Hi, I'd like us to build a lift-and-swing parts handler for small press and machining shops. Today someone stands there all shift moving parts from one fixture to the next. The handler has to pick a part up, swing it 90 degrees, set it down, then come back for the next. The load is 25 kg including the customer's arm, 500 mm out from the column. Out and back should take 7.7 s, and their 24 V controller may stop the motor at either end while the gripper works, so it needs signals for that. Parts sit on long pins, so they must go straight up and come straight down for at least 70 mm. Midway between the fixtures is a splash wall 225 mm higher than where the part sits. Placing should repeat within 0.5 mm at the gripper.

Many of these shops have no compressed air and nobody who programs. Lifting and swinging must stay in step even after a power cut halfway. If the arm is blocked sideways, it must give way before it pushes steadily with more than 200 N at the gripper, and tell the controller. It runs one shift a day in coolant mist.

Customers bring their own 0.75 hp, 1,750 rpm brake motor with a NEMA 56C face. Their arms have a 130 mm bore, six M10 screws and two 10 mm dowels on a 164 mm circle. The base has four M12 studs, 413 by 386 mm apart. Without motor and arm, everything including what swings has to stay within 1,450 by 550 mm of floor and 1,200 mm of height, and under 350 kg for the shop hoist. We expect to sell 40 a year. I'd like the build cost near 12,000 euros, without the motor.

The designer's answer:

## What the load asks of each movement

The 25 kg at 500 mm weighs 245 N and tips the column with 245 N × 0.5 m = 123 N·m. I estimate another 33 kg of parts that rise with it, so the lift carries 570 N. In two plain bushes with centres 144 mm apart, the tipping gives 0.85 kN on each. At a friction of 0.14 that adds 0.24 kN, so I design for 810 N. Centres 72 mm apart would make turret, column and post 72 mm shorter, but double the friction.

For the swing I treat the load as a point: 25 kg × (0.5 m)² = 6.25 kg·m². A 90° swing in 2.25 s peaks at about 2.2 rad/s², which takes 14 N·m.

## One shaft keeps both movements in step

Two servo axes would do the job, but they need two drives, a brake on the vertical one and a program that recovers after a power cut. A crank for the lift and a Geneva wheel for the swing also share one shaft. The crank has no rest for gripping, though, and the Geneva cannot swing back and starts with a jump in acceleration. I choose two cams on one camshaft. Wherever it stops, height and angle still belong together.

A bought 225:1 reducer turns the camshaft once in 225 × 60 / 1,750 = 7.71 s. Each half turn has a 12° rest, an 84° rise and an 84° fall. The swing takes 105°, centred on the top of the lift. The tool is 83 mm up when the swing begins and comes down the same way.

## Getting 253 mm of lift from a small cam

At its steepest, the column rises 280 mm per radian of camshaft. A drum cam driving it directly at a 48° pressure angle would need a radius of 280 / tan 48° = 252 mm, so it would be over 500 mm across. A lever with arms of 489 and 124 mm cuts the roller's travel to 71 mm per radian, and the cam to 142 mm across.

The lever multiplies force as well. Its short arm needs 810 N × 489 / 124 = 3.2 kN along the camshaft, and at 48° the contact force is 4.8 kN. The pivot pin is fixed at one end only, because the lift cam's window opens the front wall opposite it. The load acts 165 mm from its flange and puts about 0.8 kN·m into the housing wall. The wall is therefore doubled from 10 to 20 mm over a 240 × 256 mm panel. The pin's 38 mm journal sees about 113 MPa at its shoulder. A notch factor of 2.5 makes that about 280 MPa, under the roughly 400 MPa that toughened 42CrMo4 endures in reversed bending.

The lever is ductile iron, cast to shape and bored. Its long arm ends in a roller between a hard collar and a keeper under the column, so the column is driven both up and down.

## A swing without backlash

A barrel cam with a rack and pinion would add tooth play to every placement. Instead, four rollers, 40° apart on a hub, straddle the ribs of a globoidal cam. One camshaft bearing sits in an eccentric cartridge. Turning it 20° either way moves the cam 0.4 mm, which preloads the ribs against the rollers. Forty sets a year do not pay for a cam grinder, so the tracks are ball-milled, induction hardened and lapped.

The column must slide while it swings. A splined column would take the torque about 32 mm from its axis, where 0.02 mm of play becomes 0.3 mm at the gripper. I use plain hardened shafting, 63.5 mm for the column, with a 50.8 mm guide post 184 mm away. A ball bushing in the guide arm slides on the post. There 14 N·m is only 76 N, which bends the post about 0.023 mm at the top of the stroke, or 0.06 mm at the gripper. Plain shafting also serves the price.

The hub hangs from a cast-iron turret in a preloaded slewing bearing. It is cut to a sector so that the lever and collar can rise behind it.

## Giving way sideways

The tool flange turns on a crossed-roller ring and is held by six sprung balls in 120° seats. With 2.8 kN on a 38 mm radius, the seats alone hold 2,800 × 0.038 × tan 30° = 61 N·m, and about 80 with friction. The nut sets it from about 40 to 110 N·m. The balls are unevenly spaced, so the clutch engages in one position only. A limit switch on top reports a trip, worked by a dog on the customer's arm.

## What the motor gives

At an assumed 60% efficiency, 0.75 hp (559 W) gives 559 × 0.6 / 0.815 rad/s = 410 N·m at the camshaft. The steepest part of the lift needs 810 N × 0.28 m = 227 N·m. The swing's share is small beside that.

## Housing and processes for forty a year

The camshaft runs lengthwise, 127 mm in front of the column, with the reducer at its end. A reducer beside the housing would use up the 550 mm depth.

The housing is sand-cast grey iron with mostly 10 mm walls. Welded plate would need many shaped pieces and stress relief, while one pattern serves every batch. Both camshaft seats are honed in one line.

- The turret is cast iron and the post bracket cast aluminium, both machined where they mate.
- The guide arm is milled from aluminium plate, since it rides on the lift.
- Clutch parts, collar, keeper, pins, bushes and cartridge are turned. Faces that carry rollers or balls in normal running are hardened.
- The camshaft is milled and ground bar. The bearing carrier and adapter plate are milled steel.
- Covers, shims, gaskets and bracket plates are laser-cut. The guards are also bent or rolled.

## Bought parts and wiring

The reducer, bearings, rollers, ball bushing, seals, bellows, belt drive and switches are bought. A spare bellows and clamp travel on the arm and come off before the first run. A toothed belt turns a four-channel 24 V cam switch 1:1 with the camshaft. It signals down at pick, down at place, grip, and over the place side. Field wires enter the switch box through its conduit hub, and the limit switch has its own entry. Its cable is fitted on site and needs slack for the full lift and swing. There are no hoses.

## Order of assembly and service

The lever goes in through the end hatch, and its pivot pin through the rear wall. Hub, turret and slewing bearing drop in as one unit. The cams enter by the side windows, and the camshaft slides through them. Bearings, cartridge and carrier follow, then collar, column, post, bellows, arm and clutch. Covers, reducer and switch come last.

Service needs the sight glass, drain plugs, grease nipples and side covers. Shims and the cartridge take up wear.

## Check against the brief

- **Load, 25 kg at 500 mm:** 227 N·m needed against 410 by calculation, or about 240 where the lever's off-centre push tips the column the same way as the load. Friction and efficiency are to be tested.
- **Swing and cycle:** met, 90° and 7.71 s.
- **Straight travel of 70 mm:** met, 83 mm at both stations.
- **Wall of 225 mm:** met, 253 mm at the middle and still 240 mm at 15° to either side.
- **In step after a power cut:** met, by the single camshaft.
- **No compressed air, nobody who programs:** met, one electric motor drives both movements and the cams hold the motion. Only the stops at either end, the gripper and the stop after a trip are left to the customer's controller.
- **Repeat within 0.5 mm:** to be tested. The lift has 2 × 0.04 × 3.94 + 0.15 = 0.47 mm of lost motion, but the loaded column's weight beats the bushes' friction by 570 − 240 = 330 N, which holds it to one side. The column's 0.07 mm of play in its bushes, which span 192 mm, leaves 0.07 × 500 / 192 = 0.18 mm at the gripper. With the bushes' centres 72 mm apart the weight would win by only about 90 N, and lost motion and play could come to 0.47 + 0.3 = 0.77 mm.
- **Sideways push of 200 N:** missed as drawn. It is 80 N·m / 0.5 m = 160 N as set, but the nut can go on to 110 N·m, or 220 N. Before release the shoulder that stops it must sit higher, by an amount that the trip test gives, to end at 100 N·m or less. The model still has the low shoulder. The trip torque is to be tested, and the signal needs the dog on the customer's arm.
- **Signals and interfaces for motor, arm and base:** met for signals, motor and base, with a signal at each end, a 56C face and studs 413 × 386 mm apart. The arm's six M10 and two 10 mm holes lie on 164 mm, but the clutch's cup and spring cover are drawn at 130 mm, without clearance in the arm's 130 mm bore. They must be turned to a sliding fit. The limit switch and its plate must come off while the arm is fitted.
- **Space:** met, about 1,300 × 491 mm with the sweep, and 1,127 mm high with the column up.
- **Mass under 350 kg:** about 290 kg, estimated and to be weighed.
- **One shift a day in coolant mist:** to be tested. The cams and lever run in oil behind seals and a bellows, but the guide post and its ball bushing stand in the mist. They need wipers and a rust-proof post, which aren't in the model yet.
- **Price:** not costed. Plain shafting, lapped cams, castings and the bought reducer serve it, but quotes must show before release whether it comes near 12,000 euros.

There are three weak spots, and the first stays open: customers have yet to agree to the fence, tooling and torque limit that it calls for. The lift has no overload clutch, so the motor can press down with about 1.5 kN besides the weight where the cam is steepest, at rated torque, two to three times that before it stalls, and far more near the bottom; the customer needs sprung tooling and a torque limit on the motor. That force would crush a hand, so the handler may be released only for use behind the customer's fence round the sweep of arm and post, whose gate switch cuts the motor and sets its brake. The rest lasts only 0.26 s, or 7.5 motor turns, and the brake must stop within it. Both cams are steep, which puts 4.8 kN or more on the lift's roller, so roller life must be worked out from the roller's load rating, and tested.

design.py (build123d, millimetres) builds the pieces and their assembly, and ends with product, the parts list, where each made piece names the folder of its shop programs. Its other words: bodies: what moves as one, the first standing still; joins: how the copies of a body hold; joints: a tree, each at 0 in the pose drawn; flexible: thin and springy; couples: gears, screws, belts and cables; followers: pushed along until they touch; cables: drawn only; order: each copy with the way it comes from, and how far; show: about six seconds of the product at work; stands: false if it is held, hung or bolted down; mounted: what a wall, door or bench holds; hosted: borne by the machine named in part_of; pushed: stays until it is moved on; slings: cloth or cord fast to two bodies; part_of: the larger machine; in_place: wound, tied or threaded where it sits; yearly: how many are made in a year; spec: the ratings, loads, sizes and flows of such a product; turn: leaves its place by turning; tools: tool points with their payload; unit: two parts of one bought reducer or screw. Part 1 of 4:

FILE: design.py
"""Cam-driven lift-and-swing parts handler: in each half turn of the camshaft the column rises, swings to the other station and comes down on it."""

from functools import cache
from math import asin, atan2, cos, degrees, hypot, pi, radians, sin, sqrt, tan, tanh

from build123d import *


# Axes. The column stands on x = y = 0.
STROKE, SWING = 253.3, 90
CAM_Y, CAM_Z = -127, 388
POST_R, POST_ANGLE = 184, 42
PIVOT_X, PIVOT_Z = 473, 266
LONG_ARM, SHORT_ARM, TIP_LOW = 489, 124, 183

# Timing in degrees of the camshaft, the same in both half turns
REST, SWING_TIME = 12, 105  # one rest to grip, one to let go; each swing is centred on the top of a lift
LIFT_TIME = 90 - REST / 2
SWING_AT, RETURN_AT = 90 - SWING_TIME / 2, 270 - SWING_TIME / 2
SWING_RUN_UP, LIFT_RUN_UP, LIFT_CREST = 0.3, 0.4, 0.55  # shares of a move: modified sines up to a steady speed; the lift passes its top on a plain sine
LEVER_LOW = degrees(asin((TIP_LOW - PIVOT_Z) / LONG_ARM))
LEVER_SWEEP = degrees(asin((TIP_LOW + STROKE - PIVOT_Z) / LONG_ARM)) - LEVER_LOW

# Fits, on the diameter, and threads
SLIP, CLOSE, RUN, PILOT, PRESS, SEAT = 0.03, 0.04, 0.06, 0.15, 0.03, 0.025
PITCH = {4: 0.7, 5: 0.8, 6: 1, 8: 1.25, 10: 1.5, 12: 1.75, 16: 2}
CLEAR = {5: 5.5, 6: 6.6, 8: 9, 10: 11, 12: 13.5, 16: 17.5}
COUNTERBORE = {8: (14, 8.5), 10: (18, 11), 16: (26, 17)}
CAP_HEAD = {5: (8.5, 4), 6: (10, 5), 8: (13, 6), 10: (16, 8), 12: (18, 10), 16: (24, 14)}  # ISO 4762: across, key
HEX_HEAD, WASHER = {6: (10, 4), 8: (13, 5.3)}, (8.4, 16, 1.6)  # ISO 4017: key, height; ISO 7089 M8
PLATE, GASKET, SQUEEZED, SHIM, SHEET = 6.35, 0.8, 0.65, 0.38, 1.52
O_CORD, O_GROOVE, LIP, ROD_EDGE = 3, (6, 10.2, 2.4), 1.2, 0.4  # the groove: from, to, deep
EDGE_BREAK, CORNER_BREAK = 0.3, 0.5  # on milled edges and corners that a hand meets; plates and the post's bracket are tumbled
RING_PIN, CLUTCH_PIN, BASE_PIN = (8, 14.5, 6, 1.6, RUN), (10, 8, 8, 2, SLIP), (8, 12, 6, 2, SLIP)  # diamond pins: head across and high, shank across, width of a land, play at the lands
PIN_SHANK, PIN_PRESS = 8, {6: 0.016, 8: 0.02}  # their shanks' length, and the middle of p6 by size; each is caught between its shoulder and the piece above

# Housing
LEFT, STEP, RIGHT = -101, 136, 584
HUMP_R, REAR, TOP, BELLY = 82.5, 81, 402, 138
FRONT = CAM_Y - HUMP_R
WALL, HUMP_WALL, SOLE, DRAFT, EDGE_R, BLEND = 10, 7.5, 14, 1, 8, 5  # what moves stays 4 clear of the cast inside
FOOT_T, FOOT_OUT, STUD_IN, STUD_X, FOOT_DOWEL_IN = 17, 41.5, 12.5, (155, 568), 21
NECK_D, NECK_Z, NECK_CONE = 260, 380, 40
BOSS_D, BOSS_Z, BOSS_TOP = 320, 476, 504
FOOT_FRONT, FOOT_REAR = FRONT - FOOT_OUT, BOSS_D / 2  # the casting lies on the rear foot and the boss to be milled
RECESS_D, RECESS_DEPTH = 280, 18
NOSE_X, NOSE_H, NOSE_R, NOSE_LOW_R = 604, 170, 55, 30
WINDOW_X, WINDOW_Z, WINDOW = (11, 473), 309, (156, 176)
PAD_Y, PAD, COVER = -218, (200, 228), (195, 222)
COVER_SCREWS = [(x, y * (101.5 if x == 0 else 91)) for x in (-89, 0, 89) for y in (-1, 0, 1) if x or y]
COVER_DOWELS, COVER_JACKS = [(-88, -43), (88, -43)], [(-88, -63), (88, -23)]
COVER_DOWEL_WAY = 6.2  # the cover hangs on its dowels until the screws are in
GLASS_UP, GLASS_THREAD, COVER_SINK = 54, 36, (11, 4)
HATCH_X, HATCH_AT, HATCH, HATCH_RIM, HATCH_CORNER = 593, (-5.5, 177), (140, 198), 16, 40
HATCH_SCREWS = [(x, y) for x in (-78, 78) for y in (-36, 36)] + [(-76, 105), (0, 107), (76, 105), (-64, -93), (0, -107), (76, -105)]
BLISTER, BLISTER_Y, BLISTER_TOP = 130, -14, 424
CARTRIDGE_X, CARTRIDGE_PAD, CARTRIDGE_IN, ECCENTRIC = -110, 112, -63, 1.2
PIVOT_BOSS, PIVOT_OUT, PIVOT_IN = 108, 101, 69
PANEL, PANEL_AT, PANEL_Y, PIVOT_CONE = (240, 256), (461, 260), REAR + WALL, (170, 8)  # the rear wall is doubled round the lever's pivot, and rises to its boss on a cone, across and high
BREATHER_AT, FILLER_AT, GREASE_AT, GREASE_Z = (424, 18), (551, 20), (-82, -190), 451
DRAIN_AT, DRAIN_OUT, DRAIN_D, DRAIN_SEAT, DRAIN_BOSS, ACCESS_Z = (220, 39), 88, 30, 38, 48, 131
PIPE_D, PIPE_PITCH, GREASE_D, GREASE_BOSS, GREASE_SEAT, GREASE_THREAD = 16, 1.5, 8, 20, 15, 10
GREASE_WAY, GREASE_WEB = 5, (10, 12, 40)  # from the nipple down a web and across to the cartridge; the web past the way in x, under it, and short of the axis
TAG_AT, TAG, TAG_HEADS = (337, 75), (88, 15), (65, 6)
GUSSET_AT, GUSSET = (114, -101), [(76, 447), (34, 482)]  # where the boss's rim crosses the hump: across and height at its foot and top
PORT_D, REAR_PORTS, LEFT_PORTS = 12, [(11, REAR, 240), (420, PANEL_Y, 360), (526, PANEL_Y, 360)], [(-55, 250), (45, 250)]  # oil levels for other mounting positions

# Camshaft, its bearings and the cams
SHAFT_D, SHAFT_END = 38, 897
TAPER = (38, 63, 17)  # JL69349/JL69310
SPIGOT_D, CARTRIDGE_D, CARTRIDGE_T, CARTRIDGE_L, CARTRIDGE_CIRCLE, CUP_DEPTH = 76, 110, 12, 50, 94, 18
CARRIER_T, CARRIER_L, CARRIER_SCREW, ADAPTER_SCREW, ADAPTER_DOWEL = 19, 39, 50, 66, (66, 26)
SEAL = (38, 55, 8)
LEFT_CUP = CARTRIDGE_X - SHIM + CARTRIDGE_L - CUP_DEPTH
RIGHT_CUP = NOSE_X - CARRIER_L + CUP_DEPTH
KEY, KEY_DEPTH, KEY_X = (10, 8, 70), 5, (0, PIVOT_X, 736)  # DIN 6885
PULLEY_KEY, SWITCH_KEY, PULLEY_KEY_X = (*KEY[:2], 25), (6, 6, 25), 878  # DIN 6885
CAM_D, CAM_HUB_D, CAM_NOSE_D, CAM_HALF, SWING_HUB_END, PIN_D, PIN_X = 142, 66, 48, 57, 79, 10, (68, 542)
THROAT_R, TRACK_FILLET = 58, 6.5  # the tracks are ball-milled, hardened and lapped, in place of cam grinding
SWING_ROLLER, LIFT_ROLLER = (19.05, 16, 11, 14), (25.4, 16, 16, 21)  # tyre across and wide, stud across and long
IDLE_PLAY, CROSS_OVER = 0.06, 16  # the swing's ribs have no play; a roller's idle flank opens so far, over so many degrees as it crosses the middle
LIFT_PLAY = 0.04  # a side, so that the roller turns
ROLLER_GAP, ROLLER_PITCH, ROLLER_SEAT = 1.5, 40, 56
ROLLER_ANGLES = [ROLLER_PITCH * (k - 1.5) for k in range(4)]

# Lever and its pivot; faces are given along y
LEVER_HUB_D, LEVER_CORE_D, LEVER_FRONT, LEVER_BACK = 86, 56, -54, 64
LONG_ARM_FACE, SHORT_ARM_BACK, TIP_R, EYE_R = 40, -30, 20, 17
LEVER_OUTLINE = [(-482, -102), (-435, -111), (-322, -111), (0, -38), (0, 38), (-225, -16), (-386, -89), (-482, -64)]
PIVOT_FLANGE, PIVOT_FLANGE_T, PIVOT_SPIGOT, PIVOT_CIRCLE, END_PLATE = 104, 14, 50, 80, (50, 8)

# Turret, column and guide post
RING_H, RING_STEP, RING_RACE, RING_BORE, RING_CIRCLES, RING_BALL = 25, 1.5, 270, 204, (302, 243), 12.7
RING_TOP = BOSS_TOP + RING_H + RING_STEP
RING_PHASE = 14
RING_DOWEL_ANGLE = 195  # from the post; it clocks the inner ring on the turret
TURRET_Z, TURRET_D, TURRET_T, DRUM_H, TUBE_D, TUBE_H, TURRET_SPIGOT = 489, 262, 16, 71, 100, 183, (90, 15)
HUB_D, HUB_BORE, HUB_LOW, HUB_OPEN, HUB_FLANGE, HUB_CIRCLE, HUB_CUT = 114, 82, -16, 74, 150, 126, -5
COLUMN_D, COLUMN_TOP, BUSH, COLUMN_SEAL = 63.5, 719, (73, 44, 80, 4), (63.5, 82.55, 9.5)
COLLAR_D, COLLAR_NECK, COLLAR_LIP, COLLAR_TOP, COLLAR_SOCKET, KEEPER_PILOT = 76, 40, 14, 16, 4, (28, 8)
COLLAR_Z = TIP_LOW + LIFT_ROLLER[0] / 2
COLUMN_Z = COLLAR_Z + COLLAR_TOP - COLLAR_SOCKET
POST_D, POST_TOP, POST_CAP, POST_CAP_SOCKET = 50.8, 1077, (73, 34), 5
BRACKET_T, BRACKET_W, BRACKET_IN, BRACKET_OUT, BRACKET_BOSS, POST_FOOT = 20, 166, 109, 226, (70, 66), 28
ARM_Z, ARM_T, ARM_W, ARM_OUT, ARM_STEP, ARM_STEP_AT = 699, 38, 200, 232, 8, 25
BUSHING = (76.2, 101.6, 111, 12.7, 93.7)  # 2 in flanged ball bushing: body, length, flange, its thickness, bolt circle
CUFF_H, CUFF_WEB, CUFF_CIRCLE = 21, 6, 150
BELLOWS_D, CLOTH, FOLDS, BAND = 262, 1.5, 9, (13, 0.8)
BAND_SLOT, SLOT_PITCH, CUFF_SEAM = (1.6, 7), 5, -77
LOOSE_CLAMP_AT, LOOSE_CLAMP_DROP = 136, 218
LOW_CUFF, FOLD_PITCH, FOLD_LAP, CUFF_GRIP = 39, 11.8, 8, 0.4
SPARE_TOP, SPARE_LOW, SPARE_CUFF = (218, -10, 817, 20, 254), (192, -12, 715, 36, 238), (192, 18, 30)  # x, y, z, tilt and width of its first and last pleat

# Overload clutch and tool flange, from the clutch base's underside
CLUTCH_Z = ARM_Z + ARM_T - ARM_STEP
FLANGE_D, BASE_T, FLANGE_TOP, CUP_D, CUP_TOP, LID_TOP, NUT_D, NUT_TOP, STEM_TOP = 192, 8, 28, 130, 74, 84, 82, 92, 94
TOOL_CIRCLE, TOOL_PHASE, TOOL_DOWEL_PHASE = 164, -30, 0
TOOL_THREAD, TOOL_DOWEL_DEPTH = 13, 14  # blind, so that nothing of the user's can lock the clutch
CROSS_RING, CROSS_SHOULDERS, CROSS_CIRCLE, CROSS_SINK = (55, 120, 15), (77, 93), 105, (9.5, 5.4)  # RU85 crossed-roller ring
STEM_D, NUT_THREAD, STEM_PITCH, SEAT_FLANGE = 50, 48, 1.5, (92, 8)
CUP_BORE, WEB_T, BALL_D, BALL_CIRCLE, BALL_SINK, SEAT_ANGLE = 112, 9, 14, 76, 1.3, 120
BALL_ANGLES = (0, 30, 105, 170, 215, 270)  # no two pairs are equally far apart, so the balls seat in one position only
PRESSURE_PLATE_D, PRESSURE_T, STACK, SET_DOWN = 102, 6, (100, 51, 28.6, 5), 0.8  # the nut can go so much further down
CLUTCH_DOWEL, STEM_FLOOR, STEM_SCREW, COLUMN_DOWEL = 70, 65, 18, (0, 20)
SWITCH_PLATE, SWITCH_PLATE_AT, SWITCH_PLATE_NOSE = (113, 44), -10.5, 9
LIMIT_BODY, LIMIT_AT, LIMIT_HEAD, LIMIT_SCREWS, LIMIT_SEAT = (72, 41, 44), 10, (30, 36, 32), [(39, -15), (39, 15)], 34

# Reducer, from the point where the camshaft's axis meets its middle plane
ADAPTER_X, ADAPTER_T, ADAPTER_LOW, ADAPTER_TOP, ADAPTER_CORNER = NOSE_X + CARRIER_T, 21, -167, 99, (14, 27)
REDUCER_X, MAIN_CENTRES, FIRST_CENTRES, STAGE_RATIO = KEY_X[2], 76.2, 50.8, 15
CASE_HALF, CASE_TOP, LUG_T, LUGS = 59, 78, 30, [(y, z) for y in (-70, 70) for z in (79, -151)]
WORM_TUBE_D, WORM_HALF, WORM_CAP_T, WORM_CIRCLE = 112, 105, 10, 89
COVER_D, COVER_T, OUTPUT_CIRCLE, OUTPUT_PHASE = 172, 14, 146, 8
FIN_X, FIN_PITCH, FIN_T, FIN_OUT, FIN_TOP = -48, 19.4, (8, 4), 94, 89
INPUT_Y, MOTOR_FACE, MOTOR_FLANGE, MOTOR_PILOT, MOTOR_CIRCLE = 191.5, 78, 168, 114.3, 149.2  # NEMA 56C
OUTPUT_TAPER, WORM_TAPER, INPUT_TAPER = (60, 95, 23), (30, 62, 17), (20, 42, 15)

# Switch bracket, belt drive and cam switch
STANDOFF, SHELF_Z, SHELF_END, SHELF_Y, UPRIGHT_LOW, CHEEK_Y, CHEEK_L = 35, 440, 1084, (-222, -12), 298, 55, 101
UPRIGHT_X = REDUCER_X + CASE_HALF + COVER_T + STANDOFF
PULLEY_D, PULLEY_TEETH, PULLEY_X, BELT, BELT_CENTRES = 72, 24, 862, (19, 2.5), 104.8  # 24 L 075 pulleys, 172 L belt
SWITCH_Z = CAM_Z + BELT_CENTRES
GUARD_R, GUARD_L, GUARD_TAB, GUARD_SCREW = 48, 61, (41, 20), (20, 58)
BELT_SET = 3  # the bracket slides so far up or down on its screws, to tension the belt
APRON_T, APRON_W, APRON_X, APRON_DROP, APRON_SCREW = 1.9, 102, (11, 60, 88), 91, (76, 35)  # x of its lip, its wall and its flange's end
BOX, BOX_AT, BOX_WALL, BOX_FOOT, BOX_SCREW, LID_SCREW = (152, 152, 101), (989.5, -96), 2, 18, (86, 52), (68, 64)

UP = (Align.CENTER, Align.CENTER, Align.MIN)
DOWN = (Align.CENTER, Align.CENTER, Align.MAX)


# Planes, patterns and features that many pieces share

def along_x(x, y=0, z=0):
    return Plane((x, y, z), x_dir=(0, 1, 0), z_dir=(1, 0, 0))


def facing_left(x, y=0, z=0):
    return Plane((x, y, z), x_dir=(0, -1, 0), z_dir=(-1, 0, 0))


def facing_front(x, y, z):
    return Plane((x, y, z), x_dir=(1, 0, 0), z_dir=(0, -1, 0))


def facing_rear(x, y, z):
    return Plane((x, y, z), x_dir=(-1, 0, 0), z_dir=(0, 1, 0))


def facing_down(x, y, z):
    return Plane((x, y, z), x_dir=(1, 0, 0), z_dir=(0, 0, -1))


def circle(d, count, start=0):
    """Points evenly spaced on a bolt circle."""
    return [(d / 2 * cos(a := radians(start + 360 * k / count)), d / 2 * sin(a)) for k in range(count)]


def on(plane, points):
    """The places of points on a plane."""
    return [plane.location * Pos(x, y) for x, y in points]


def chamfered(outline):
    """The corners (diameter, z) of a turned outline; a third number is the chamfer at that corner."""
    points = []
    for k, (d, z, *size) in enumerate(outline):
        for other in (outline[k - 1], outline[(k + 1) % len(outline)]) if size else ():
            share = size[0] / hypot((other[0] - d) / 2, other[1] - z)
            points.append((d + (other[0] - d) * share, z + (other[1] - z) * share))
        points += [] if size else [(d, z)]
    return points


def section(outline):
    """Half of a turned piece's section, to be revolved about z."""
    with BuildSketch(Plane.XZ) as sketch:
        with BuildLine():
            Polyline(*[(d / 2, z) for d, z in chamfered(outline)], close=True)
        make_face()
    return sketch.sketch


def drilled(places, d, depth, lead=0.0):
    with Locations(*places):
        Cylinder(d / 2, depth, align=DOWN, mode=Mode.SUBTRACT)
        if lead:
            Cone(d / 2, d / 2 + lead, lead, align=DOWN, mode=Mode.SUBTRACT)


def tapped(places, size, depth, blind=True):
    drilled(places, size, depth)
    if blind:
        drilled(places, size - PITCH[size], depth + 2 * PITCH[size])


def counterbored(places, size, through):
    drilled(places, CLEAR[size], through)
    drilled(places, *COUNTERBORE[size])


def boss(plane, d, height, draft=0.0):
    with Locations(plane):
        if draft:
            Cone(d / 2 + height * tan(radians(draft)), d / 2, height, align=UP)
        else:
            Cylinder(d / 2, height, align=UP)


def block(x0, x1, y0, y1, z0, z1, mode=Mode.ADD):
    with Locations((x0, y0, z0)):
        Box(x1 - x0, y1 - y0, z1 - z0, align=Align.MIN, mode=mode)


def groove(d, start, end, depth):
    """The corners of a groove in a turned outline."""
    return [(d, start), (d - 2 * depth, start), (d - 2 * depth, end), (d, end)]


# Cam motion

def run_up(t, time):
    """The way done at t by a modified sine that comes to unit speed in that time, and keeps it."""
    p, q = time / 2 / pi, 3 * time / 2 / pi
    u, v = min(t, time / 4), min(max(t - time / 4, 0), 3 * time / 4)
    return (p * (u - p * sin(u / p)) + p * v + q * q * (1 - cos(v / q))) / (p + q) + max(t - time, 0)


def travelled(t):
    """The share of a swing that is done at the share t of its time."""
    if t > 0.5:
        return 1 - travelled(1 - t)
    return run_up(max(t, 0), SWING_RUN_UP) / run_up(0.5, SWING_RUN_UP) / 2


def lifted(t):
    """The share of a rise that is done at the share t of its time."""
    crest = 2 * LIFT_CREST / pi
    way = lambda t: run_up(min(t, 1 - LIFT_CREST), LIFT_RUN_UP) + crest * sin(max(t - 1 + LIFT_CREST, 0) / crest)
    return way(max(t, 0)) / way(1)


def swing_angle(turn):
    return SWING * (travelled((turn % 360 - SWING_AT) / SWING_TIME) - travelled((turn % 360 - RETURN_AT) / SWING_TIME))


def lever_angle(turn):
    return LEVER_SWEEP * lifted(1 - abs(turn % 180 - 90) / LIFT_TIME)


def swing_roller(angle):
    """For the roller at that angle on the hub: its tip and its axis as the cam sees them at each turn, and its play at either flank."""
    def pose(turn):
        a = angle - SWING / 2 + swing_angle(turn)
        axis = Vector(-cos(radians(a)), 0, sin(radians(a)))
        tip = Vector(-CAM_Y, 0, 0) + axis * (ROLLER_SEAT + ROLLER_GAP + SWING_ROLLER[1])
        return tip.rotate(Axis.Z, -turn), axis.rotate(Axis.Z, -turn), [IDLE_PLAY * travelled(0.5 + side * a / CROSS_OVER) for side in (-1, 1)]
    return pose


def lift_roller(turn):
    a = radians(lever_angle(turn) - LEVER_SWEEP / 2)
    tip = Vector(LEVER_FRONT - ROLLER_GAP - LIFT_ROLLER[1] - CAM_Y, PIVOT_Z + SHORT_ARM * cos(a) - CAM_Z, SHORT_ARM * sin(a))
    return tip.rotate(Axis.Z, -turn), Vector(-1, 0, 0).rotate(Axis.Z, -turn), [LIFT_PLAY, LIFT_PLAY]


def swept(poses, r, start, way):
    """How far from start a tyre reaches that way as it passes through three poses: its envelope."""
    reaches = []
    for tip, axis, _ in poses:
        off, along = axis.cross(start - tip), axis.cross(way)
        reaches.append((sqrt(off.dot(along) ** 2 + along.dot(along) * (r * r - off.dot(off))) - off.dot(along)) / along.dot(along))
    before, now, after = reaches
    return now + (after - before) ** 2 / 8 / (2 * now - before - after)


def track_shape(pose, roller, turn):
    """Square to a roller's path: the plane, and for each flank its wall by height over the tyre's tip, its height, and its fillet's centre and end."""
    poses, half = [pose(turn + k) for k in (-0.5, 0, 0.5)], roller[1] / 2
    before, _, after = [tip - axis * half for tip, axis, _ in poses]
    tip, axis, plays = poses[1]
    across = axis.cross(after - before).normalized()
    plane, outward = Plane(tip, x_dir=across, z_dir=across.cross(-axis)), Vector(tip.X, tip.Y, 0).normalized()

    def flank(side, play):
        low, middle, high = [swept(poses, roller[0] / 2, tip - axis * half * k, across * side) + play for k in range(3)]
        overhang = max(degrees(atan2(side * outward.dot(across), outward.dot(plane.y_dir))) - 2.5, 0)
        relief = radians(45 * tanh(overhang**3 / (overhang**2 + 16) / 30))
        slope, bow = tan(relief) + (4 * middle - 3 * low - high) / 2 / half, (low - 2 * middle + high) / 2 / half**2
        wall = lambda h: Vector(side * (low + slope * h + bow * h * h), h)
        foot = plane.from_local_coords(wall(0))
        short = CAM_D / 2 + 4 - hypot(foot.X, foot.Y)
        height = (short + hypot(short, 6)) / 2 / (across * side * slope + plane.y_dir).dot(outward)
        return [wall, height, wall(0) + Vector(-side, slope).normalized() * TRACK_FILLET]

    flanks = [flank(side, play) for side, play in zip((-1, 1), plays)]
    floor = (flanks[1][2] - flanks[0][2]).normalized()
    return plane, [flank + [flank[2] + Vector(floor.Y, -floor.X) * TRACK_FILLET] for flank in flanks]


def track_section(pose, roller, turn):
    plane, flanks = track_shape(pose, roller, turn)
    with BuildSketch(plane) as sketch:
        with BuildLine():
            for (wall, height, _, end), side in zip(flanks, (-1, 1)):
                Bezier(wall(height), wall(height / 2) * 2 - (wall(height) + wall(0)) / 2, wall(0))
                RadiusArc(wall(0), end, side * TRACK_FILLET)
            Line(*[end for *_, end in flanks])
            Line(*[wall(height) for wall, height, *_ in flanks])
        make_face()
    return sketch.sketch


def swing_track_turns(angle):
    """The turns, 3 degrees apart, over which the roller at that angle is in the cam."""
    start = SWING_AT if angle < 0 else RETURN_AT - 360
    return [start + k for k in range(0, 360, 3) if abs(angle - SWING / 2 + swing_angle(start + k)) < 58]


LIFT_TRACK_TURNS = [[start + 1.5 * k for k in range(121)] for start in (0, 180)]


# Housing and covers

def drafted_walls():
    """The body between its ends, belly and sole, drafted from the parting at y = 0."""
    lean = -FRONT * tan(radians(DRAFT))
    with BuildPart() as part:
        with BuildSketch(Plane.XZ) as side:
            Polygon((LEFT - lean, BELLY - lean), (STEP - lean, BELLY - lean), (STEP - lean, -20), (RIGHT + lean, -20), (RIGHT + lean, 500), (LEFT - lean, 500), align=None)
        extrude(side.sketch, -FOOT_FRONT, dir=(0, -1, 0), taper=DRAFT)
        extrude(side.sketch, FOOT_REAR, dir=(0, 1, 0), taper=DRAFT)
    return part.part


def blend(part, radius):
    """Rounds the seam that the last feature left."""
    fillet(part.edges(Select.NEW), radius)


def nose_outline(low_r):
    with BuildSketch() as sketch:
        Rectangle(2 * HUMP_R - 2, NOSE_H)
        fillet(sketch.vertices().group_by(Axis.Y)[-1], NOSE_R)
        if low_r:
            fillet(sketch.vertices().group_by(Axis.Y)[0], low_r)
    return sketch.sketch


def hatch_outline(rim):
    """The hatch's opening, or what stands so far round it; its low front corner is a wide one."""
    with BuildSketch() as sketch:
        Rectangle(HATCH[0] + 2 * rim, HATCH[1] + 2 * rim)
        wide, *others = sketch.vertices().sort_by(lambda v: v.X + v.Y)
        fillet(wide, HATCH_CORNER + rim)
        fillet([v for v in sketch.vertices() if any(v.distance_to(other) < 0.01 for other in others)], 10)
    return sketch.sketch


@cache
def housing_outside(stock=0):
    """The casting as a solid; stock lies on the faces that are milled."""
    lean = tan(radians(DRAFT))
    with BuildPart() as part:
        with BuildSketch(along_x(LEFT - 20)) as end:
            with BuildLine():
                meet = CAM_Y + sqrt(HUMP_R**2 - (TOP - CAM_Z) ** 2)
                Polyline((FRONT, CAM_Z), (FRONT, -10), (REAR, -10), (REAR, TOP - REAR * lean), (0, TOP), (meet, TOP))
                ThreePointArc((meet, TOP), (CAM_Y, CAM_Z + HUMP_R), (FRONT, CAM_Z))
            make_face()
            fillet(end.vertices().sort_by_distance((meet, TOP, 0))[0], 20)
            fillet(end.vertices().sort_by_distance((REAR, TOP, 0))[0], EDGE_R)
        extrude(amount=RIGHT - LEFT + 40)
        add(drafted_walls(), mode=Mode.INTERSECT)
        fillet([edge for edge in part.edges() if edge.center().X < LEFT + 1 and edge.center().Z > BELLY + 20 and edge.center().Y != 0], EDGE_R)
        with BuildSketch(along_x(STEP - 20)):
            Polygon((FOOT_FRONT, -10), (FOOT_REAR, -10), (FOOT_REAR, FOOT_T), (0, FOOT_T + FOOT_REAR * lean), (0, FOOT_T - FOOT_FRONT * lean), (FOOT_FRONT, FOOT_T), align=None)
        add(extrude(amount=RIGHT - STEP + 40, mode=Mode.PRIVATE) & drafted_walls())
        blend(part, BLEND)
        revolve(section([(0, NECK_Z - NECK_CONE), (NECK_D - 110, NECK_Z - NECK_CONE), (NECK_D, NECK_Z), (NECK_D, BOSS_TOP - 5), (0, BOSS_TOP - 5)]), Axis.Z)
        fillet([edge for edge in part.edges(Select.NEW) if edge.center().Z > NECK_Z + 1], EDGE_R)
        revolve(section([(0, BOSS_Z - 4), (NECK_D - 40, BOSS_Z - 4), (BOSS_D, BOSS_Z), (BOSS_D, BOSS_TOP + stock), (0, BOSS_TOP + stock)]), Axis.Z)
        for x in WINDOW_X:
            with BuildSketch(facing_front(x, PAD_Y - stock, WINDOW_Z)):
                RectangleRounded(*PAD, 12)
            extrude(amount=-24 - stock, taper=-2)
            blend(part, BLEND)
        extrude(along_x(RIGHT - 12, CAM_Y, CAM_Z) * nose_outline(NOSE_LOW_R), NOSE_X + stock - RIGHT + 12)
        with BuildSketch(along_x(RIGHT - 5, *HATCH_AT)):
            add(hatch_outline(HATCH_RIM))
        extrude(amount=HATCH_X + stock - RIGHT + 5)
        blend(part, BLEND / 2)
        with BuildSketch(Plane.XY.offset(TOP - 5)):
            with Locations((PIVOT_X, BLISTER_Y - 30)):
                RectangleRounded(BLISTER, 60, 14)
        extrude(amount=BLISTER_TOP - TOP + 5)
        blend(part, EDGE_R)
        boss(facing_left(LEFT + 5, CAM_Y, CAM_Z), CARTRIDGE_PAD, LEFT + 5 - CARTRIDGE_X + stock)
        with BuildSketch(facing_rear(PANEL_AT[0], REAR, PANEL_AT[1])):
            RectangleRounded(*PANEL, 30)
        extrude(amount=PANEL_Y - REAR, taper=45)
        fillet([edge for edge in part.edges(Select.LAST) if edge.bounding_box().size.Y < 0.01], BLEND)
        with Locations(facing_rear(PIVOT_X, PANEL_Y, PIVOT_Z)):
            Cone(PIVOT_CONE[0] / 2, PIVOT_BOSS / 2, PIVOT_CONE[1], align=UP)
        boss(facing_rear(PIVOT_X, PANEL_Y, PIVOT_Z), PIVOT_BOSS, PIVOT_OUT + stock - PANEL_Y, 3)
        boss(facing_rear(DRAIN_AT[0], REAR - 1, DRAIN_AT[1]), DRAIN_BOSS, DRAIN_OUT + 2 - REAR + 1, 3)
        boss(facing_down(0, 0, BELLY + 2), DRAIN_BOSS - 2 * stock * tan(radians(15)), BELLY + 2 - ACCESS_Z + stock, 15)
        blend(part, BLEND)
        with BuildSketch(Plane.XY.offset(GREASE_Z + 2)):
            SlotCenterPoint((GREASE_AT[0], GREASE_AT[1] + 8), GREASE_AT, GREASE_BOSS)
        extrude(amount=-34, taper=-5)
        with BuildSketch(facing_front(TAG_AT[0], FRONT, TAG_AT[1])):
            SlotOverall(*TAG)
        extrude(amount=2, taper=20)
        for x, y in circle(TAG_HEADS[0], 2):
            boss(facing_front(TAG_AT[0] + x, FRONT - 2, TAG_AT[1]), TAG_HEADS[1] - 2, 1, 45)
        (foot_d, foot_z), (top_d, top_z) = GUSSET
        with Locations((*GUSSET_AT, foot_z)):
            Cone(foot_d / 2, top_d / 2, top_z - foot_z, align=UP)
        split(bisect_by=Plane.XY.offset(-stock))
    return part.part


@cache
def housing_room(out=10):
    """What the main core forms; it runs out through the windows and bores."""
    with BuildPart() as part:
        with BuildSketch(along_x(LEFT + WALL)) as end:
            with BuildLine():
                r, top = HUMP_R - HUMP_WALL, TOP - WALL
                meet = CAM_Y + sqrt(r**2 - (top - CAM_Z) ** 2)
                Polyline((CAM_Y - r, CAM_Z), (CAM_Y - r, SOLE), (REAR - WALL, SOLE), (REAR - WALL, top), (meet, top))
                ThreePointArc((meet, top), (CAM_Y, CAM_Z + r), (CAM_Y - r, CAM_Z))
            make_face()
            fillet(end.vertices().sort_by_distance((meet, top, 0))[0], 30)
            fillet([v for v in end.vertices() if v.Y == SOLE or v.X == REAR - WALL], 5)
        extrude(amount=RIGHT - LEFT - 2 * WALL)
        block(LEFT, STEP + WALL, FRONT, REAR, 0, BELLY + WALL, Mode.SUBTRACT)
        fillet([edge for face in part.faces().filter_by(Axis.X) for edge in face.edges()] + [edge for edge in part.edges().filter_by(Axis.X) if abs(edge.center().Z - BELLY - WALL) < 0.01], BLEND - 1)
        revolve(section([(0, TOP - WALL - 30), (NECK_D - 130, TOP - WALL - 30), (NECK_D - 22, TOP - WALL), (NECK_D - 22, BOSS_TOP + out), (0, BOSS_TOP + out)]), Axis.Z)
        block(PIVOT_X - BLISTER / 2 + WALL, PIVOT_X + BLISTER / 2 - WALL, CAM_Y, BLISTER_Y - WALL, CAM_Z - 20, BLISTER_TOP - WALL)
        drilled([along_x(CARTRIDGE_IN, CAM_Y, CAM_Z)], CARTRIDGE_PAD - 4, 40)
        block(LEFT, GREASE_AT[0] + GREASE_WEB[0], FRONT, CAM_Y - GREASE_WEB[2], CAM_Z - GREASE_WEB[1], GREASE_Z, Mode.SUBTRACT)
        drilled([facing_front(PIVOT_X, PIVOT_IN, PIVOT_Z)], PIVOT_BOSS - 18, 20)
        for x in WINDOW_X:
            with BuildSketch(facing_front(x, FRONT + WALL + 2, WINDOW_Z)):
                RectangleRounded(*WINDOW, 12)
            extrude(amount=FRONT + WALL + 2 - PAD_Y + out)
        with BuildSketch(along_x(RIGHT - WALL - 2, *HATCH_AT)):
            add(hatch_outline(0))
        extrude(amount=HATCH_X - RIGHT + WALL + 2 + out)
        boss(facing_left(CARTRIDGE_IN + 2, CAM_Y, CAM_Z + ECCENTRIC), SPIGOT_D - 6, CARTRIDGE_IN + 2 - CARTRIDGE_X + out)
        boss(along_x(RIGHT - WALL - 2, CAM_Y, CAM_Z + ECCENTRIC), SPIGOT_D - 6, NOSE_X - RIGHT + WALL + 2 + out)
        boss(facing_rear(PIVOT_X, PIVOT_IN - 2, PIVOT_Z), PIVOT_SPIGOT - 6, PIVOT_OUT - PIVOT_IN + 2 + out)
    return part.part


STUDS = [(x, y) for x in STUD_X for y in (FOOT_FRONT + STUD_IN, FOOT_REAR - STUD_IN)]
FOOT_DOWELS = [(STUD_X[0] + FOOT_DOWEL_IN, FOOT_FRONT + STUD_IN + 3), (STUD_X[1] - FOOT_DOWEL_IN, FOOT_REAR - STUD_IN - 3)]
STUD_SEAT = FOOT_T - 1
CARRIER_SCREWS = [(y * CARRIER_SCREW, z * CARRIER_SCREW) for y in (-1, 1) for z in (-1, 1)]
ADAPTER_DOWELS = [ADAPTER_DOWEL, (-ADAPTER_DOWEL[0], -ADAPTER_DOWEL[1])]
TOP_FACE, PAD_FACES = Plane.XY.offset(BOSS_TOP), [facing_front(x, PAD_Y, WINDOW_Z) for x in WINDOW_X]
CARTRIDGE_FACE, NOSE_FACE = facing_left(CARTRIDGE_X, CAM_Y, CAM_Z + ECCENTRIC), along_x(NOSE_X, CAM_Y, CAM_Z)
CARRIER_SEAT = along_x(NOSE_X, CAM_Y, CAM_Z + ECCENTRIC)  # in line with the cartridge's seat, so that both are honed together
HATCH_FACE, PIVOT_FACE = along_x(HATCH_X, *HATCH_AT), facing_rear(PIVOT_X, PIVOT_OUT, PIVOT_Z)
DRAIN_FACES = [facing_rear(DRAIN_AT[0], DRAIN_OUT, DRAIN_AT[1]), facing_down(0, 0, ACCESS_Z)]
PORT_FACES = [facing_rear(*at) for at in REAR_PORTS] + [facing_left(LEFT - 2, y, z) for y, z in LEFT_PORTS]
GREASE_CROSS = facing_front(GREASE_AT[0], PAD_Y, CAM_Z)  # plugged, under the column cover
RING_SCREWS = circle(RING_CIRCLES[0], 12, RING_PHASE)
CARTRIDGE_SCREWS, PIVOT_SCREWS = circle(CARTRIDGE_CIRCLE, 6), circle(PIVOT_CIRCLE, 4, 45)
THREAD_DEPTH, DOWEL_DEPTH = {6: 11, 8: 17, 10: 20}, {6: 11, 10: 16}
NUT_FLAT, SIDE_MILL, FOOT_DOWEL_D = (22, 25), 19.05, 11.8  # the dowel holes are reamed on site, together with the base


def make_housing():
    with BuildPart() as part:
        add(housing_outside())
        add(housing_room(), mode=Mode.SUBTRACT)
        drilled([TOP_FACE], RECESS_D, RECESS_DEPTH, 0.5)
        tapped(on(TOP_FACE, RING_SCREWS) + on(CARTRIDGE_FACE, CARTRIDGE_SCREWS), 8, THREAD_DEPTH[8])
        tapped([place for face in PAD_FACES for place in on(face, COVER_SCREWS)] + on(HATCH_FACE, HATCH_SCREWS) + [GREASE_CROSS], 6, THREAD_DEPTH[6])
        tapped(on(NOSE_FACE, CARRIER_SCREWS) + on(PIVOT_FACE, PIVOT_SCREWS), 10, THREAD_DEPTH[10])
        drilled(on(PAD_FACES[1], COVER_DOWELS), 6, DOWEL_DEPTH[6])
        drilled(on(NOSE_FACE, ADAPTER_DOWELS), 10, DOWEL_DEPTH[10])
        drilled([CARTRIDGE_FACE], SPIGOT_D, CARTRIDGE_IN - CARTRIDGE_X + 1, 1)
        drilled([CARRIER_SEAT], SPIGOT_D, NOSE_X - RIGHT + WALL + 1, 1)
        drilled([PIVOT_FACE], PIVOT_SPIGOT, PIVOT_OUT - PIVOT_IN + 1, 1)
        drilled([DRAIN_FACES[0].offset(3)], DRAIN_SEAT, 3)
        drilled(DRAIN_FACES, DRAIN_D, 2 * WALL)
        drilled(on(Plane.XY.offset(TOP + 1), [BREATHER_AT, FILLER_AT]), PIPE_D, WALL + 3)
        drilled([face.offset(2) for face in PORT_FACES], PORT_D, 2 * WALL + 5)
        drilled([(*GREASE_AT, GREASE_Z + 3)], GREASE_SEAT, 3)
        drilled([(*GREASE_AT, GREASE_Z)], GREASE_D, GREASE_THREAD)
        drilled([(*GREASE_AT, GREASE_Z)], GREASE_D - 1, GREASE_THREAD + 2)
        drilled([(*GREASE_AT, GREASE_Z)], GREASE_WAY, GREASE_Z - CAM_Z)
        drilled([GREASE_CROSS], GREASE_WAY, CAM_Y - PAD_Y)
        for x, y in STUDS:  # a flat for each nut, milled from the side
            with BuildSketch(facing_front(x, FOOT_FRONT, STUD_SEAT) if y < 0 else facing_rear(x, FOOT_REAR, STUD_SEAT)):
                with Locations((0, SIDE_MILL / 2)):
                    SlotCenterToCenter(NUT_FLAT[0], SIDE_MILL)
            extrude(amount=-NUT_FLAT[1], mode=Mode.SUBTRACT)
        drilled(on(Plane.XY.offset(FOOT_T + 1), STUDS), CLEAR[12], FOOT_T + 1)
        drilled(on(Plane.XY.offset(FOOT_T + 1), FOOT_DOWELS), FOOT_DOWEL_D, FOOT_T + 1)
    return part.part


def side_outline(size, r):
    with BuildSketch() as sketch:
        RectangleRounded(*size, r)
    return sketch.sketch


def flat_cover(outline, screws, thickness, window=None, holes=()):
    with BuildPart() as part:
        with BuildSketch():
            add(outline)
            if window:
                add(window, mode=Mode.SUBTRACT)
            for at, d in [(at, CLEAR[6]) for at in screws] + list(holes):
                with Locations(at):
                    Circle(d / 2, mode=Mode.SUBTRACT)
        extrude(amount=thickness)
    return part.part


def make_column_cover():
    return flat_cover(side_outline(COVER, 10), COVER_SCREWS, PLATE, holes=[((0, GLASS_UP), GLASS_THREAD)])


def make_drive_cover():
    with BuildPart() as part:
        add(flat_cover(side_outline(COVER, 10), COVER_SCREWS, PLATE, holes=[(at, COVER_DOWEL_WAY) for at in COVER_DOWELS] + [(at, 6) for at in COVER_JACKS]))
        drilled(on(Plane.XY.offset(PLATE), COVER_SCREWS), *COVER_SINK)
    return part.part


def make_cover_gasket():
    return flat_cover(side_outline(COVER, 10), COVER_SCREWS, GASKET, side_outline(WINDOW, 12), [(at, CLEAR[6]) for at in COVER_DOWELS])


def make_hatch_cover():  # the lever goes in here
    return flat_cover(hatch_outline(HATCH_RIM), HATCH_SCREWS, PLATE)


def make_hatch_gasket():
    return flat_cover(hatch_outline(HATCH_RIM), HATCH_SCREWS, GASKET, hatch_outline(0))


# Camshaft line

GREASE_HOLE = GREASE_AT[0] - CARTRIDGE_X + SHIM
GREASE_GROOVE = (GREASE_HOLE - 3, GREASE_HOLE + 3, 1.5)
CARTRIDGE = [(0, -CARTRIDGE_T), (CARTRIDGE_D, -CARTRIDGE_T, 1), (CARTRIDGE_D, 0, 0.5), (SPIGOT_D - SLIP, 0), *groove(SPIGOT_D - SLIP, *O_GROOVE), *groove(SPIGOT_D - SLIP, *GREASE_GROOVE), (SPIGOT_D - SLIP, CARTRIDGE_L, 1), (0, CARTRIDGE_L)]
CUP_RELIEF = (TAPER[1] - 8, CUP_DEPTH + 12)
CARTRIDGE_TURN, WRENCH_HOLES, WRENCH_PIN = 20, circle(50, 2), (8, 8)


def cartridge_slots():
    with BuildSketch() as slots:
        for k in range(len(CARTRIDGE_SCREWS)):
            SlotArc(CenterArc((0, 0), CARTRIDGE_CIRCLE / 2, 360 * k / len(CARTRIDGE_SCREWS) - CARTRIDGE_TURN, 2 * CARTRIDGE_TURN, mode=Mode.PRIVATE), CLEAR[8])
    return slots.sketch


def make_cartridge():  # turned in its slots by a pin wrench, its eccentric bore moves the swing cam 0.4 either way, to preload the mesh
    with BuildPart() as part:
        revolve(section(CARTRIDGE), Axis.Z)
        drilled([(0, -ECCENTRIC, CARTRIDGE_L)], TAPER[1], CUP_DEPTH, 0.5)
        drilled([(0, -ECCENTRIC, CARTRIDGE_L)], *CUP_RELIEF)
        extrude(cartridge_slots(), CARTRIDGE_T, dir=(0, 0, -1), mode=Mode.SUBTRACT)
        drilled(on(facing_down(0, 0, -CARTRIDGE_T), WRENCH_HOLES), *WRENCH_PIN)
        drilled([facing_left(-SPIGOT_D / 2, 0, GREASE_HOLE)], GREASE_WAY, SPIGOT_D / 2)
    return part.part


def make_shim():  # chosen to take the end play out of the camshaft's bearings
    with BuildPart() as part:
        with BuildSketch():
            Circle(CARTRIDGE_D / 2)
            Circle(SPIGOT_D / 2 + 0.5, mode=Mode.SUBTRACT)
            with Locations(*CARTRIDGE_SCREWS):
                Circle(CLEAR[8] / 2, mode=Mode.SUBTRACT)
        extrude(amount=SHIM)
    return part.part


ADAPTER_SCREWS = circle(2 * ADAPTER_SCREW, 4)
CARRIER_DOWELS, CARRIER_JACKS, DOWEL_WAY = [(-y, z) for y, z in ADAPTER_DOWELS], ADAPTER_DOWELS, 10.2
SHAFT_WAY, SEAL_DEPTH = SHAFT_D + 4, CUP_DEPTH + SEAL[2] + 3
CUP_SHIM = 1.21
CARRIER_DEPTH = CUP_DEPTH + CUP_SHIM
CARRIER_SPIGOT = [(SPIGOT_D - SLIP, 0), *groove(SPIGOT_D - SLIP, *O_GROOVE), (SPIGOT_D - SLIP, CARRIER_L, 1), (0, CARRIER_L)]


def make_bearing_carrier():
    """z points into the housing. Its spigot alone locates it; the adapter's dowels pass through, and two screws jack it off."""
    with BuildPart() as part:
        extrude(nose_outline(0), -CARRIER_T)
        revolve(Pos(Y=ECCENTRIC) * section([(0, 0), *CARRIER_SPIGOT]), Axis((0, ECCENTRIC, 0), (0, 0, 1)))
        drilled([(0, 0, CARRIER_L)], TAPER[1], CARRIER_DEPTH, 0.5)
        drilled([(0, 0, CARRIER_L - CARRIER_DEPTH)], SEAL[1], SEAL_DEPTH - CARRIER_DEPTH, 0.5)
        drilled([(0, 0, CARRIER_L)], SHAFT_WAY, CARRIER_L + CARRIER_T)
        counterbored(on(facing_down(0, 0, -CARRIER_T), CARRIER_SCREWS), 10, CARRIER_T)
        tapped(on(Plane.XY, ADAPTER_SCREWS), 10, CARRIER_T, blind=False)
        tapped(on(Plane.XY, CARRIER_JACKS), 8, CARRIER_T, blind=False)
        drilled(on(Plane.XY, CARRIER_DOWELS), DOWEL_WAY, CARRIER_T)
    return part.part


def make_cup_shim():  # behind the carrier's cup; chosen from 0.6 to 1.6, in one or two leaves, to centre the swing cam on the hub
    with BuildPart() as part:
        with BuildSketch():
            Circle(TAPER[1] / 2 - 0.5)
            Circle(SEAL[1] / 2 + 0.5, mode=Mode.SUBTRACT)
        extrude(amount=CUP_SHIM)
    return part.part


ADAPTER_WAY, EDGE_HOLE = SHAFT_WAY + 8, (4, 5)
EDGE_HOLES = [facing_rear(y, ADAPTER_TOP, 12) for y in (-15, 33)]
ADAPTER_OUTLINE = [(-HUMP_R, ADAPTER_LOW), (HUMP_R + 4, ADAPTER_LOW), (HUMP_R + 4, ADAPTER_TOP), (ADAPTER_CORNER[0] - HUMP_R, ADAPTER_TOP), (-HUMP_R, ADAPTER_TOP - ADAPTER_CORNER[1])]


def make_adapter_plate():
    top = Plane.XY.offset(ADAPTER_T)
    with BuildPart() as part:
        with BuildSketch() as plan:
            Polygon(*ADAPTER_OUTLINE, align=None)
            fillet(plan.vertices(), CORNER_BREAK)
            Circle(ADAPTER_WAY / 2, mode=Mode.SUBTRACT)
        extrude(amount=ADAPTER_T)
        counterbored(on(top, ADAPTER_SCREWS), 10, ADAPTER_T)
        tapped(on(top, LUGS), 10, ADAPTER_T, blind=False)
        drilled(on(top, ADAPTER_DOWELS), 10, ADAPTER_T)
        drilled(EDGE_HOLES, *EDGE_HOLE)
    return part.part


SHAFT_SEATS = [(LEFT_CUP, LEFT_CUP + TAPER[2]), (RIGHT_CUP - TAPER[2], RIGHT_CUP)]
KEY_TOP = SHAFT_D / 2 - KEY_DEPTH + KEY[1]
KEY_WAY = KEY_TOP + 0.3
SEAT_D, END_D, CAM_BORE = SHAFT_D + SEAT, SHAFT_D - SLIP, SHAFT_D + RUN
KEYWAYS = [(x, KEY[2]) for x in KEY_X] + [(PULLEY_KEY_X, PULLEY_KEY[2])]
CAMSHAFT = [(0, LEFT_CUP), (SEAT_D, LEFT_CUP, ROD_EDGE), *groove(SEAT_D, SWING_HUB_END + 5, PIVOT_X - CAM_HALF - 5, 0.15), (SEAT_D, RIGHT_CUP), (END_D, RIGHT_CUP), (END_D, SHAFT_END, ROD_EDGE), (0, SHAFT_END)]


def make_camshaft():
    """z is the product's x, y points up; it is relieved between the cams."""
    with BuildPart() as part:
        revolve(section(CAMSHAFT), Axis.Z)
        with BuildSketch(facing_rear(0, SHAFT_D / 2 - KEY_DEPTH, 0)):
            for x, length in KEYWAYS:
                with Locations((0, x)):
                    SlotOverall(length, KEY[0], rotation=90)
        extrude(amount=KEY[1], mode=Mode.SUBTRACT)
        drilled([along_x(SHAFT_D, 0, x) for x in PIN_X], PIN_D, 2 * SHAFT_D)
    return part.part


SWING_NOSE, LIFT_NOSE = LEFT_CUP + TAPER[2], RIGHT_CUP - TAPER[2] - PIVOT_X
SWING_BLANK = [(CAM_BORE, SWING_NOSE, 0.5), (CAM_NOSE_D, SWING_NOSE), (CAM_NOSE_D, -CAM_HALF), (CAM_D, -CAM_HALF, 1), (CAM_D, CAM_HALF, 1), (CAM_HUB_D, CAM_HALF, 1), (CAM_HUB_D, SWING_HUB_END, 1), (CAM_BORE, SWING_HUB_END, 1)]
LIFT_BLANK = [(CAM_BORE, -CAM_HALF, 1), (CAM_D, -CAM_HALF, 1), (CAM_D, CAM_HALF, 1), (CAM_HUB_D, CAM_HALF, 1), (CAM_HUB_D, LIFT_NOSE - 12, 1), (CAM_NOSE_D, LIFT_NOSE - 12), (CAM_NOSE_D, LIFT_NOSE), (CAM_BORE, LIFT_NOSE, 1)]


def keyed_and_pinned(pin_z):
    block(-KEY[0] / 2, KEY[0] / 2, 0, KEY_WAY, -200, 200, Mode.SUBTRACT)
    drilled([along_x(CAM_HUB_D, 0, pin_z)], PIN_D, 2 * CAM_HUB_D)

def make_swing_cam():  # globoidal; the hub's rollers straddle its tapered ribs under preload, and the idle flanks, which would overhang, are relieved
    with BuildPart() as part:
        revolve(section(SWING_BLANK), Axis.Z)
        Torus(-CAM_Y, THROAT_R, mode=Mode.SUBTRACT)
        for angle in ROLLER_ANGLES:
            loft([track_section(swing_roller(angle), SWING_ROLLER, turn) for turn in swing_track_turns(angle)], mode=Mode.SUBTRACT)
        keyed_and_pinned(PIN_X[0])
    return part.part


def make_lift_cam():  # a barrel with one closed groove, which rises and falls twice
    with BuildPart() as part:
        revolve(section(LIFT_BLANK), Axis.Z)
        for turns in LIFT_TRACK_TURNS:
            loft([track_section(lift_roller, LIFT_ROLLER, turn) for turn in turns], mode=Mode.SUBTRACT)
        keyed_and_pinned(PIN_X[1] - PIVOT_X)
    return part.part


# Lever: x as in the product, y up, z toward the front; drawn with the column down

LEVER_TIP = (-LONG_ARM * cos(radians(LEVER_LOW)), LONG_ARM * sin(radians(LEVER_LOW)))
LEVER_EYE = (-SHORT_ARM * sin(radians(LEVER_SWEEP / 2)), SHORT_ARM * cos(radians(LEVER_SWEEP / 2)))
LEVER_GATE, LEVER_SEAT = (-380, LEVER_OUTLINE[1][1], 15), TAPER[1] - PRESS
LEVER_STUDS, LEVER_BOSS_T = [(*LEVER_TIP, -LONG_ARM_FACE), (*LEVER_EYE, -LEVER_FRONT)], LEVER_BACK - LONG_ARM_FACE
LEVER_SET_SCREWS = [Plane((LEVER_TIP[0], LEVER_TIP[1] + TIP_R, -LONG_ARM_FACE - 11), x_dir=(1, 0, 0), z_dir=(0, 1, 0)), Plane((LEVER_EYE[0], LEVER_EYE[1] + EYE_R, -LEVER_FRONT - 11), x_dir=(1, 0, 0), z_dir=(0, 1, 0))]


def lever_blank(stock=0):
    with BuildPart() as part:
        with BuildSketch(Plane.XY.offset(-LEVER_BACK)) as arm:
            Polygon(*LEVER_OUTLINE, align=None)
            fillet([v for v in arm.vertices() if -450 < v.X < -1], 80)
        extrude(amount=LEVER_BACK - LONG_ARM_FACE - 2, taper=1.5)
        boss(Plane(Location((*LEVER_TIP, -LEVER_BACK))), 2 * TIP_R, LEVER_BACK - LONG_ARM_FACE + stock, 1.5)
        boss(Plane.XY.offset(-LEVER_BACK), LEVER_HUB_D - 4, LEVER_BACK - LEVER_FRONT + stock, 1)
        fillet(part.edges(Select.NEW).filter_by(GeomType.CIRCLE).sort_by(Axis.Z)[-1], BLEND)
        block(LEVER_GATE[0] - 22, LEVER_GATE[0] + 22, LEVER_GATE[1], LEVER_GATE[1] + 4, -LEVER_BACK, LEVER_GATE[2] - LEVER_BACK)  # where the runner is milled off
        with BuildSketch(Plane.XY.offset(-SHORT_ARM_BACK)):
            Polygon((-34, -9), (34, 9), (LEVER_EYE[0] + 15, LEVER_EYE[1] + 4), (LEVER_EYE[0] - 15, LEVER_EYE[1] - 4), align=None)
        extrude(amount=SHORT_ARM_BACK - LEVER_FRONT - 2, taper=1.5)
        boss(Plane(Location((*LEVER_EYE, -SHORT_ARM_BACK))), 2 * EYE_R, SHORT_ARM_BACK - LEVER_FRONT + stock, 1.5)
    return part.part


def make_lever():
    with BuildPart() as part:
        add(lever_blank())
        drilled([(0, 0, -LEVER_FRONT)], LEVER_CORE_D, LEVER_BACK - LEVER_FRONT)
        drilled([Plane.XY.offset(-LEVER_FRONT), facing_down(0, 0, -LEVER_BACK)], LEVER_SEAT, CUP_DEPTH, 0.5)
        drilled(LEVER_STUDS, LIFT_ROLLER[2], LEVER_BOSS_T, 0.5)
        tapped([face.offset(2) for face in LEVER_SET_SCREWS], 6, TIP_R - 3, blind=False)
    return part.part


PIVOT_SHOULDER = PIVOT_OUT - LEVER_BACK + CUP_DEPTH - TAPER[2]
PIVOT_END = PIVOT_OUT - LEVER_FRONT - CUP_DEPTH + TAPER[2]
PIVOT_PIN = [(0, -PIVOT_FLANGE_T), (PIVOT_FLANGE, -PIVOT_FLANGE_T, 1), (PIVOT_FLANGE, 0, 0.5), (PIVOT_SPIGOT - SLIP, 0), *groove(PIVOT_SPIGOT - SLIP, *O_GROOVE), (PIVOT_SPIGOT - SLIP, PIVOT_SHOULDER, 1.5), (TAPER[0] - SEAT, PIVOT_SHOULDER, 1), (TAPER[0] - SEAT, PIVOT_END - SHIM, 1), (0, PIVOT_END - SHIM)]
PIVOT_THREAD = 26
PIVOT_PLATE = [(CLEAR[12], 0), (END_PLATE[0], 0, 0.5), (END_PLATE[0], END_PLATE[1], 1), (CLEAR[12], END_PLATE[1])]


def make_pivot_pin():
    with BuildPart() as part:
        revolve(section(PIVOT_PIN), Axis.Z)
        tapped([(0, 0, PIVOT_END - SHIM)], 12, PIVOT_THREAD)
        drilled(on(Plane.XY, PIVOT_SCREWS), CLEAR[10], PIVOT_FLANGE_T)
    return part.part


def turned(outline):
    with BuildPart() as part:
        revolve(section(outline), Axis.Z)
    return part.part


def make_pivot_plate():
    return turned(PIVOT_PLATE)


def make_pivot_shim():  # chosen to take the play out of the lever's bearings
    with BuildPart() as part:
        with BuildSketch():
            Circle(TAPER[0] / 2 - 1)
            Circle(CLEAR[12] / 2, mode=Mode.SUBTRACT)
        extrude(amount=SHIM)
    return part.part


# Turret

HUB_TOP = TURRET_Z - CAM_Z
HUB_FLANGE_Z = HUB_TOP - TURRET_T
ROLLER_HUB = [(HUB_BORE, HUB_LOW, 0.5), (HUB_D, HUB_LOW, 1), (HUB_D, HUB_FLANGE_Z), (HUB_FLANGE, HUB_FLANGE_Z, 1), (HUB_FLANGE, HUB_TOP, 1), (TURRET_SPIGOT[0], HUB_TOP, 0.5), (TURRET_SPIGOT[0], HUB_FLANGE_Z), (HUB_BORE, HUB_FLANGE_Z)]
HUB_SCREWS, HUB_DOWEL, HUB_WALL, SPOT_FACE = circle(HUB_CIRCLE, 6), (0, HUB_CIRCLE / 2), (HUB_D - HUB_BORE) / 2, 18
ROLLER_SEATS = [Rot(Z=angle) * facing_front(0, -ROLLER_SEAT, 0).location for angle in ROLLER_ANGLES]
HUB_SET_SCREWS = [Rot(Z=angle) * facing_down(0, -(HUB_D + HUB_BORE) / 4, HUB_LOW).location for angle in ROLLER_ANGLES]


def make_roller_hub():  # a sector, so that the lever and the collar can rise behind it
    with BuildPart() as part:
        revolve(section(ROLLER_HUB), Axis.Z)
        block(-HUB_D, HUB_D, HUB_CUT, HUB_D, HUB_LOW, HUB_OPEN, Mode.SUBTRACT)
        drilled([seat * Pos(Z=2) for seat in ROLLER_SEATS], SPOT_FACE, 2)
        drilled(ROLLER_SEATS, SWING_ROLLER[2], HUB_WALL, 0.5)
        tapped(HUB_SET_SCREWS, 5, -HUB_LOW, blind=False)
        tapped(on(Plane.XY.offset(HUB_TOP), HUB_SCREWS), 10, TURRET_T, blind=False)
        drilled(on(Plane.XY.offset(HUB_TOP), [HUB_DOWEL]), 8, TURRET_T)
    return part.part


BUSH_SEAT = TUBE_H - COLUMN_SEAL[2] - BUSH[3] - 0.5
WELL_FLOOR = TURRET_T + 2
TURRET_WELL = [(RING_BORE - 18, DRUM_H), (RING_BORE - 22, WELL_FLOOR, 3), (TUBE_D + 2, WELL_FLOOR, 2), (TUBE_D - 4, TUBE_H)]
TURRET = [(BUSH[0], -TURRET_SPIGOT[1], 0.5), (TURRET_SPIGOT[0] - PILOT, -TURRET_SPIGOT[1], 1), (TURRET_SPIGOT[0] - PILOT, 0), (TURRET_D, 0, 1), (TURRET_D, TURRET_T, 1), (RING_BORE - SLIP, TURRET_T), (RING_BORE - SLIP, DRUM_H, 1), *TURRET_WELL, (COLUMN_SEAL[1], TUBE_H, 1), (COLUMN_SEAL[1], BUSH_SEAT), (BUSH[0], BUSH_SEAT, 0.5)]
HUB_TURN = -SWING / 2
INNER_SCREWS, INNER_DOWEL = circle(RING_CIRCLES[1], 12, POST_ANGLE - HUB_TURN), circle(RING_CIRCLES[1], 1, POST_ANGLE - HUB_TURN + RING_DOWEL_ANGLE)


def make_turret():  # carries the hub below, the column's bushes within and the bellows' cuff
    with BuildPart() as part:
        revolve(section(TURRET), Axis.Z)
        drilled(on(Plane.XY.offset(WELL_FLOOR + 3), HUB_SCREWS), COUNTERBORE[10][0], WELL_FLOOR + 3 - TURRET_T)
        drilled(on(Plane.XY.offset(TURRET_T), HUB_SCREWS), CLEAR[10], TURRET_T)
        drilled(on(Plane.XY.offset(WELL_FLOOR), [HUB_DOWEL]), 8, WELL_FLOOR)
        tapped(on(Plane.XY.offset(TURRET_T), INNER_SCREWS), 8, TURRET_T, blind=False)
        drilled(on(Plane.XY.offset(TURRET_T), INNER_DOWEL), RING_PIN[2], TURRET_T)
    return part.part


BUSH_PRESS, BUSH_BORE = 0.09, COLUMN_D + 0.15  # pressing in closes the bore by about 0.08
GUIDE_BUSH = [(BUSH_BORE, -BUSH[3], 1), (BUSH[2], -BUSH[3], 0.5), (BUSH[2], 0), (BUSH[0] + BUSH_PRESS, 0), (BUSH[0] + BUSH_PRESS, BUSH[1], 1), (BUSH_BORE, BUSH[1], 1)]


def make_guide_bush():
    return turned(GUIDE_BUSH)


ROD_THREAD = 30
COLUMN_ROD, POST_ROD = (COLUMN_D, COLUMN_TOP - COLUMN_Z), (POST_D, POST_TOP - RING_TOP - POST_FOOT)  # ground shafting, left as it is sold
COLUMN_SOCKET, POST_SOCKET, COLUMN_DOWEL_DEPTH = COLUMN_D + SLIP, POST_D + SLIP, 11


def rod_outline(d, length):
    return [(0, 0), (d, 0, ROD_EDGE), (d, length, ROD_EDGE), (0, length)]


def ground_rod(d, length, dowels=()):
    with BuildPart() as part:
        revolve(section(rod_outline(d, length)), Axis.Z)
        tapped([Plane.XY.offset(length), facing_down(0, 0, 0)], 16, ROD_THREAD)
        for at in dowels:
            drilled([(*at, length)], 8, COLUMN_DOWEL_DEPTH)
    return part.part


def make_column():
    return ground_rod(*COLUMN_ROD, [COLUMN_DOWEL])


def make_post():
    return ground_rod(*POST_ROD)


COLLAR_GROOVE = LIFT_ROLLER[0] + 0.15
COLLAR_LOW = -COLLAR_GROOVE - COLLAR_LIP
COLLAR_SCREW = COLLAR_LOW + COUNTERBORE[16][1]
COLLAR_FLOOR = COLLAR_TOP - COLLAR_SOCKET
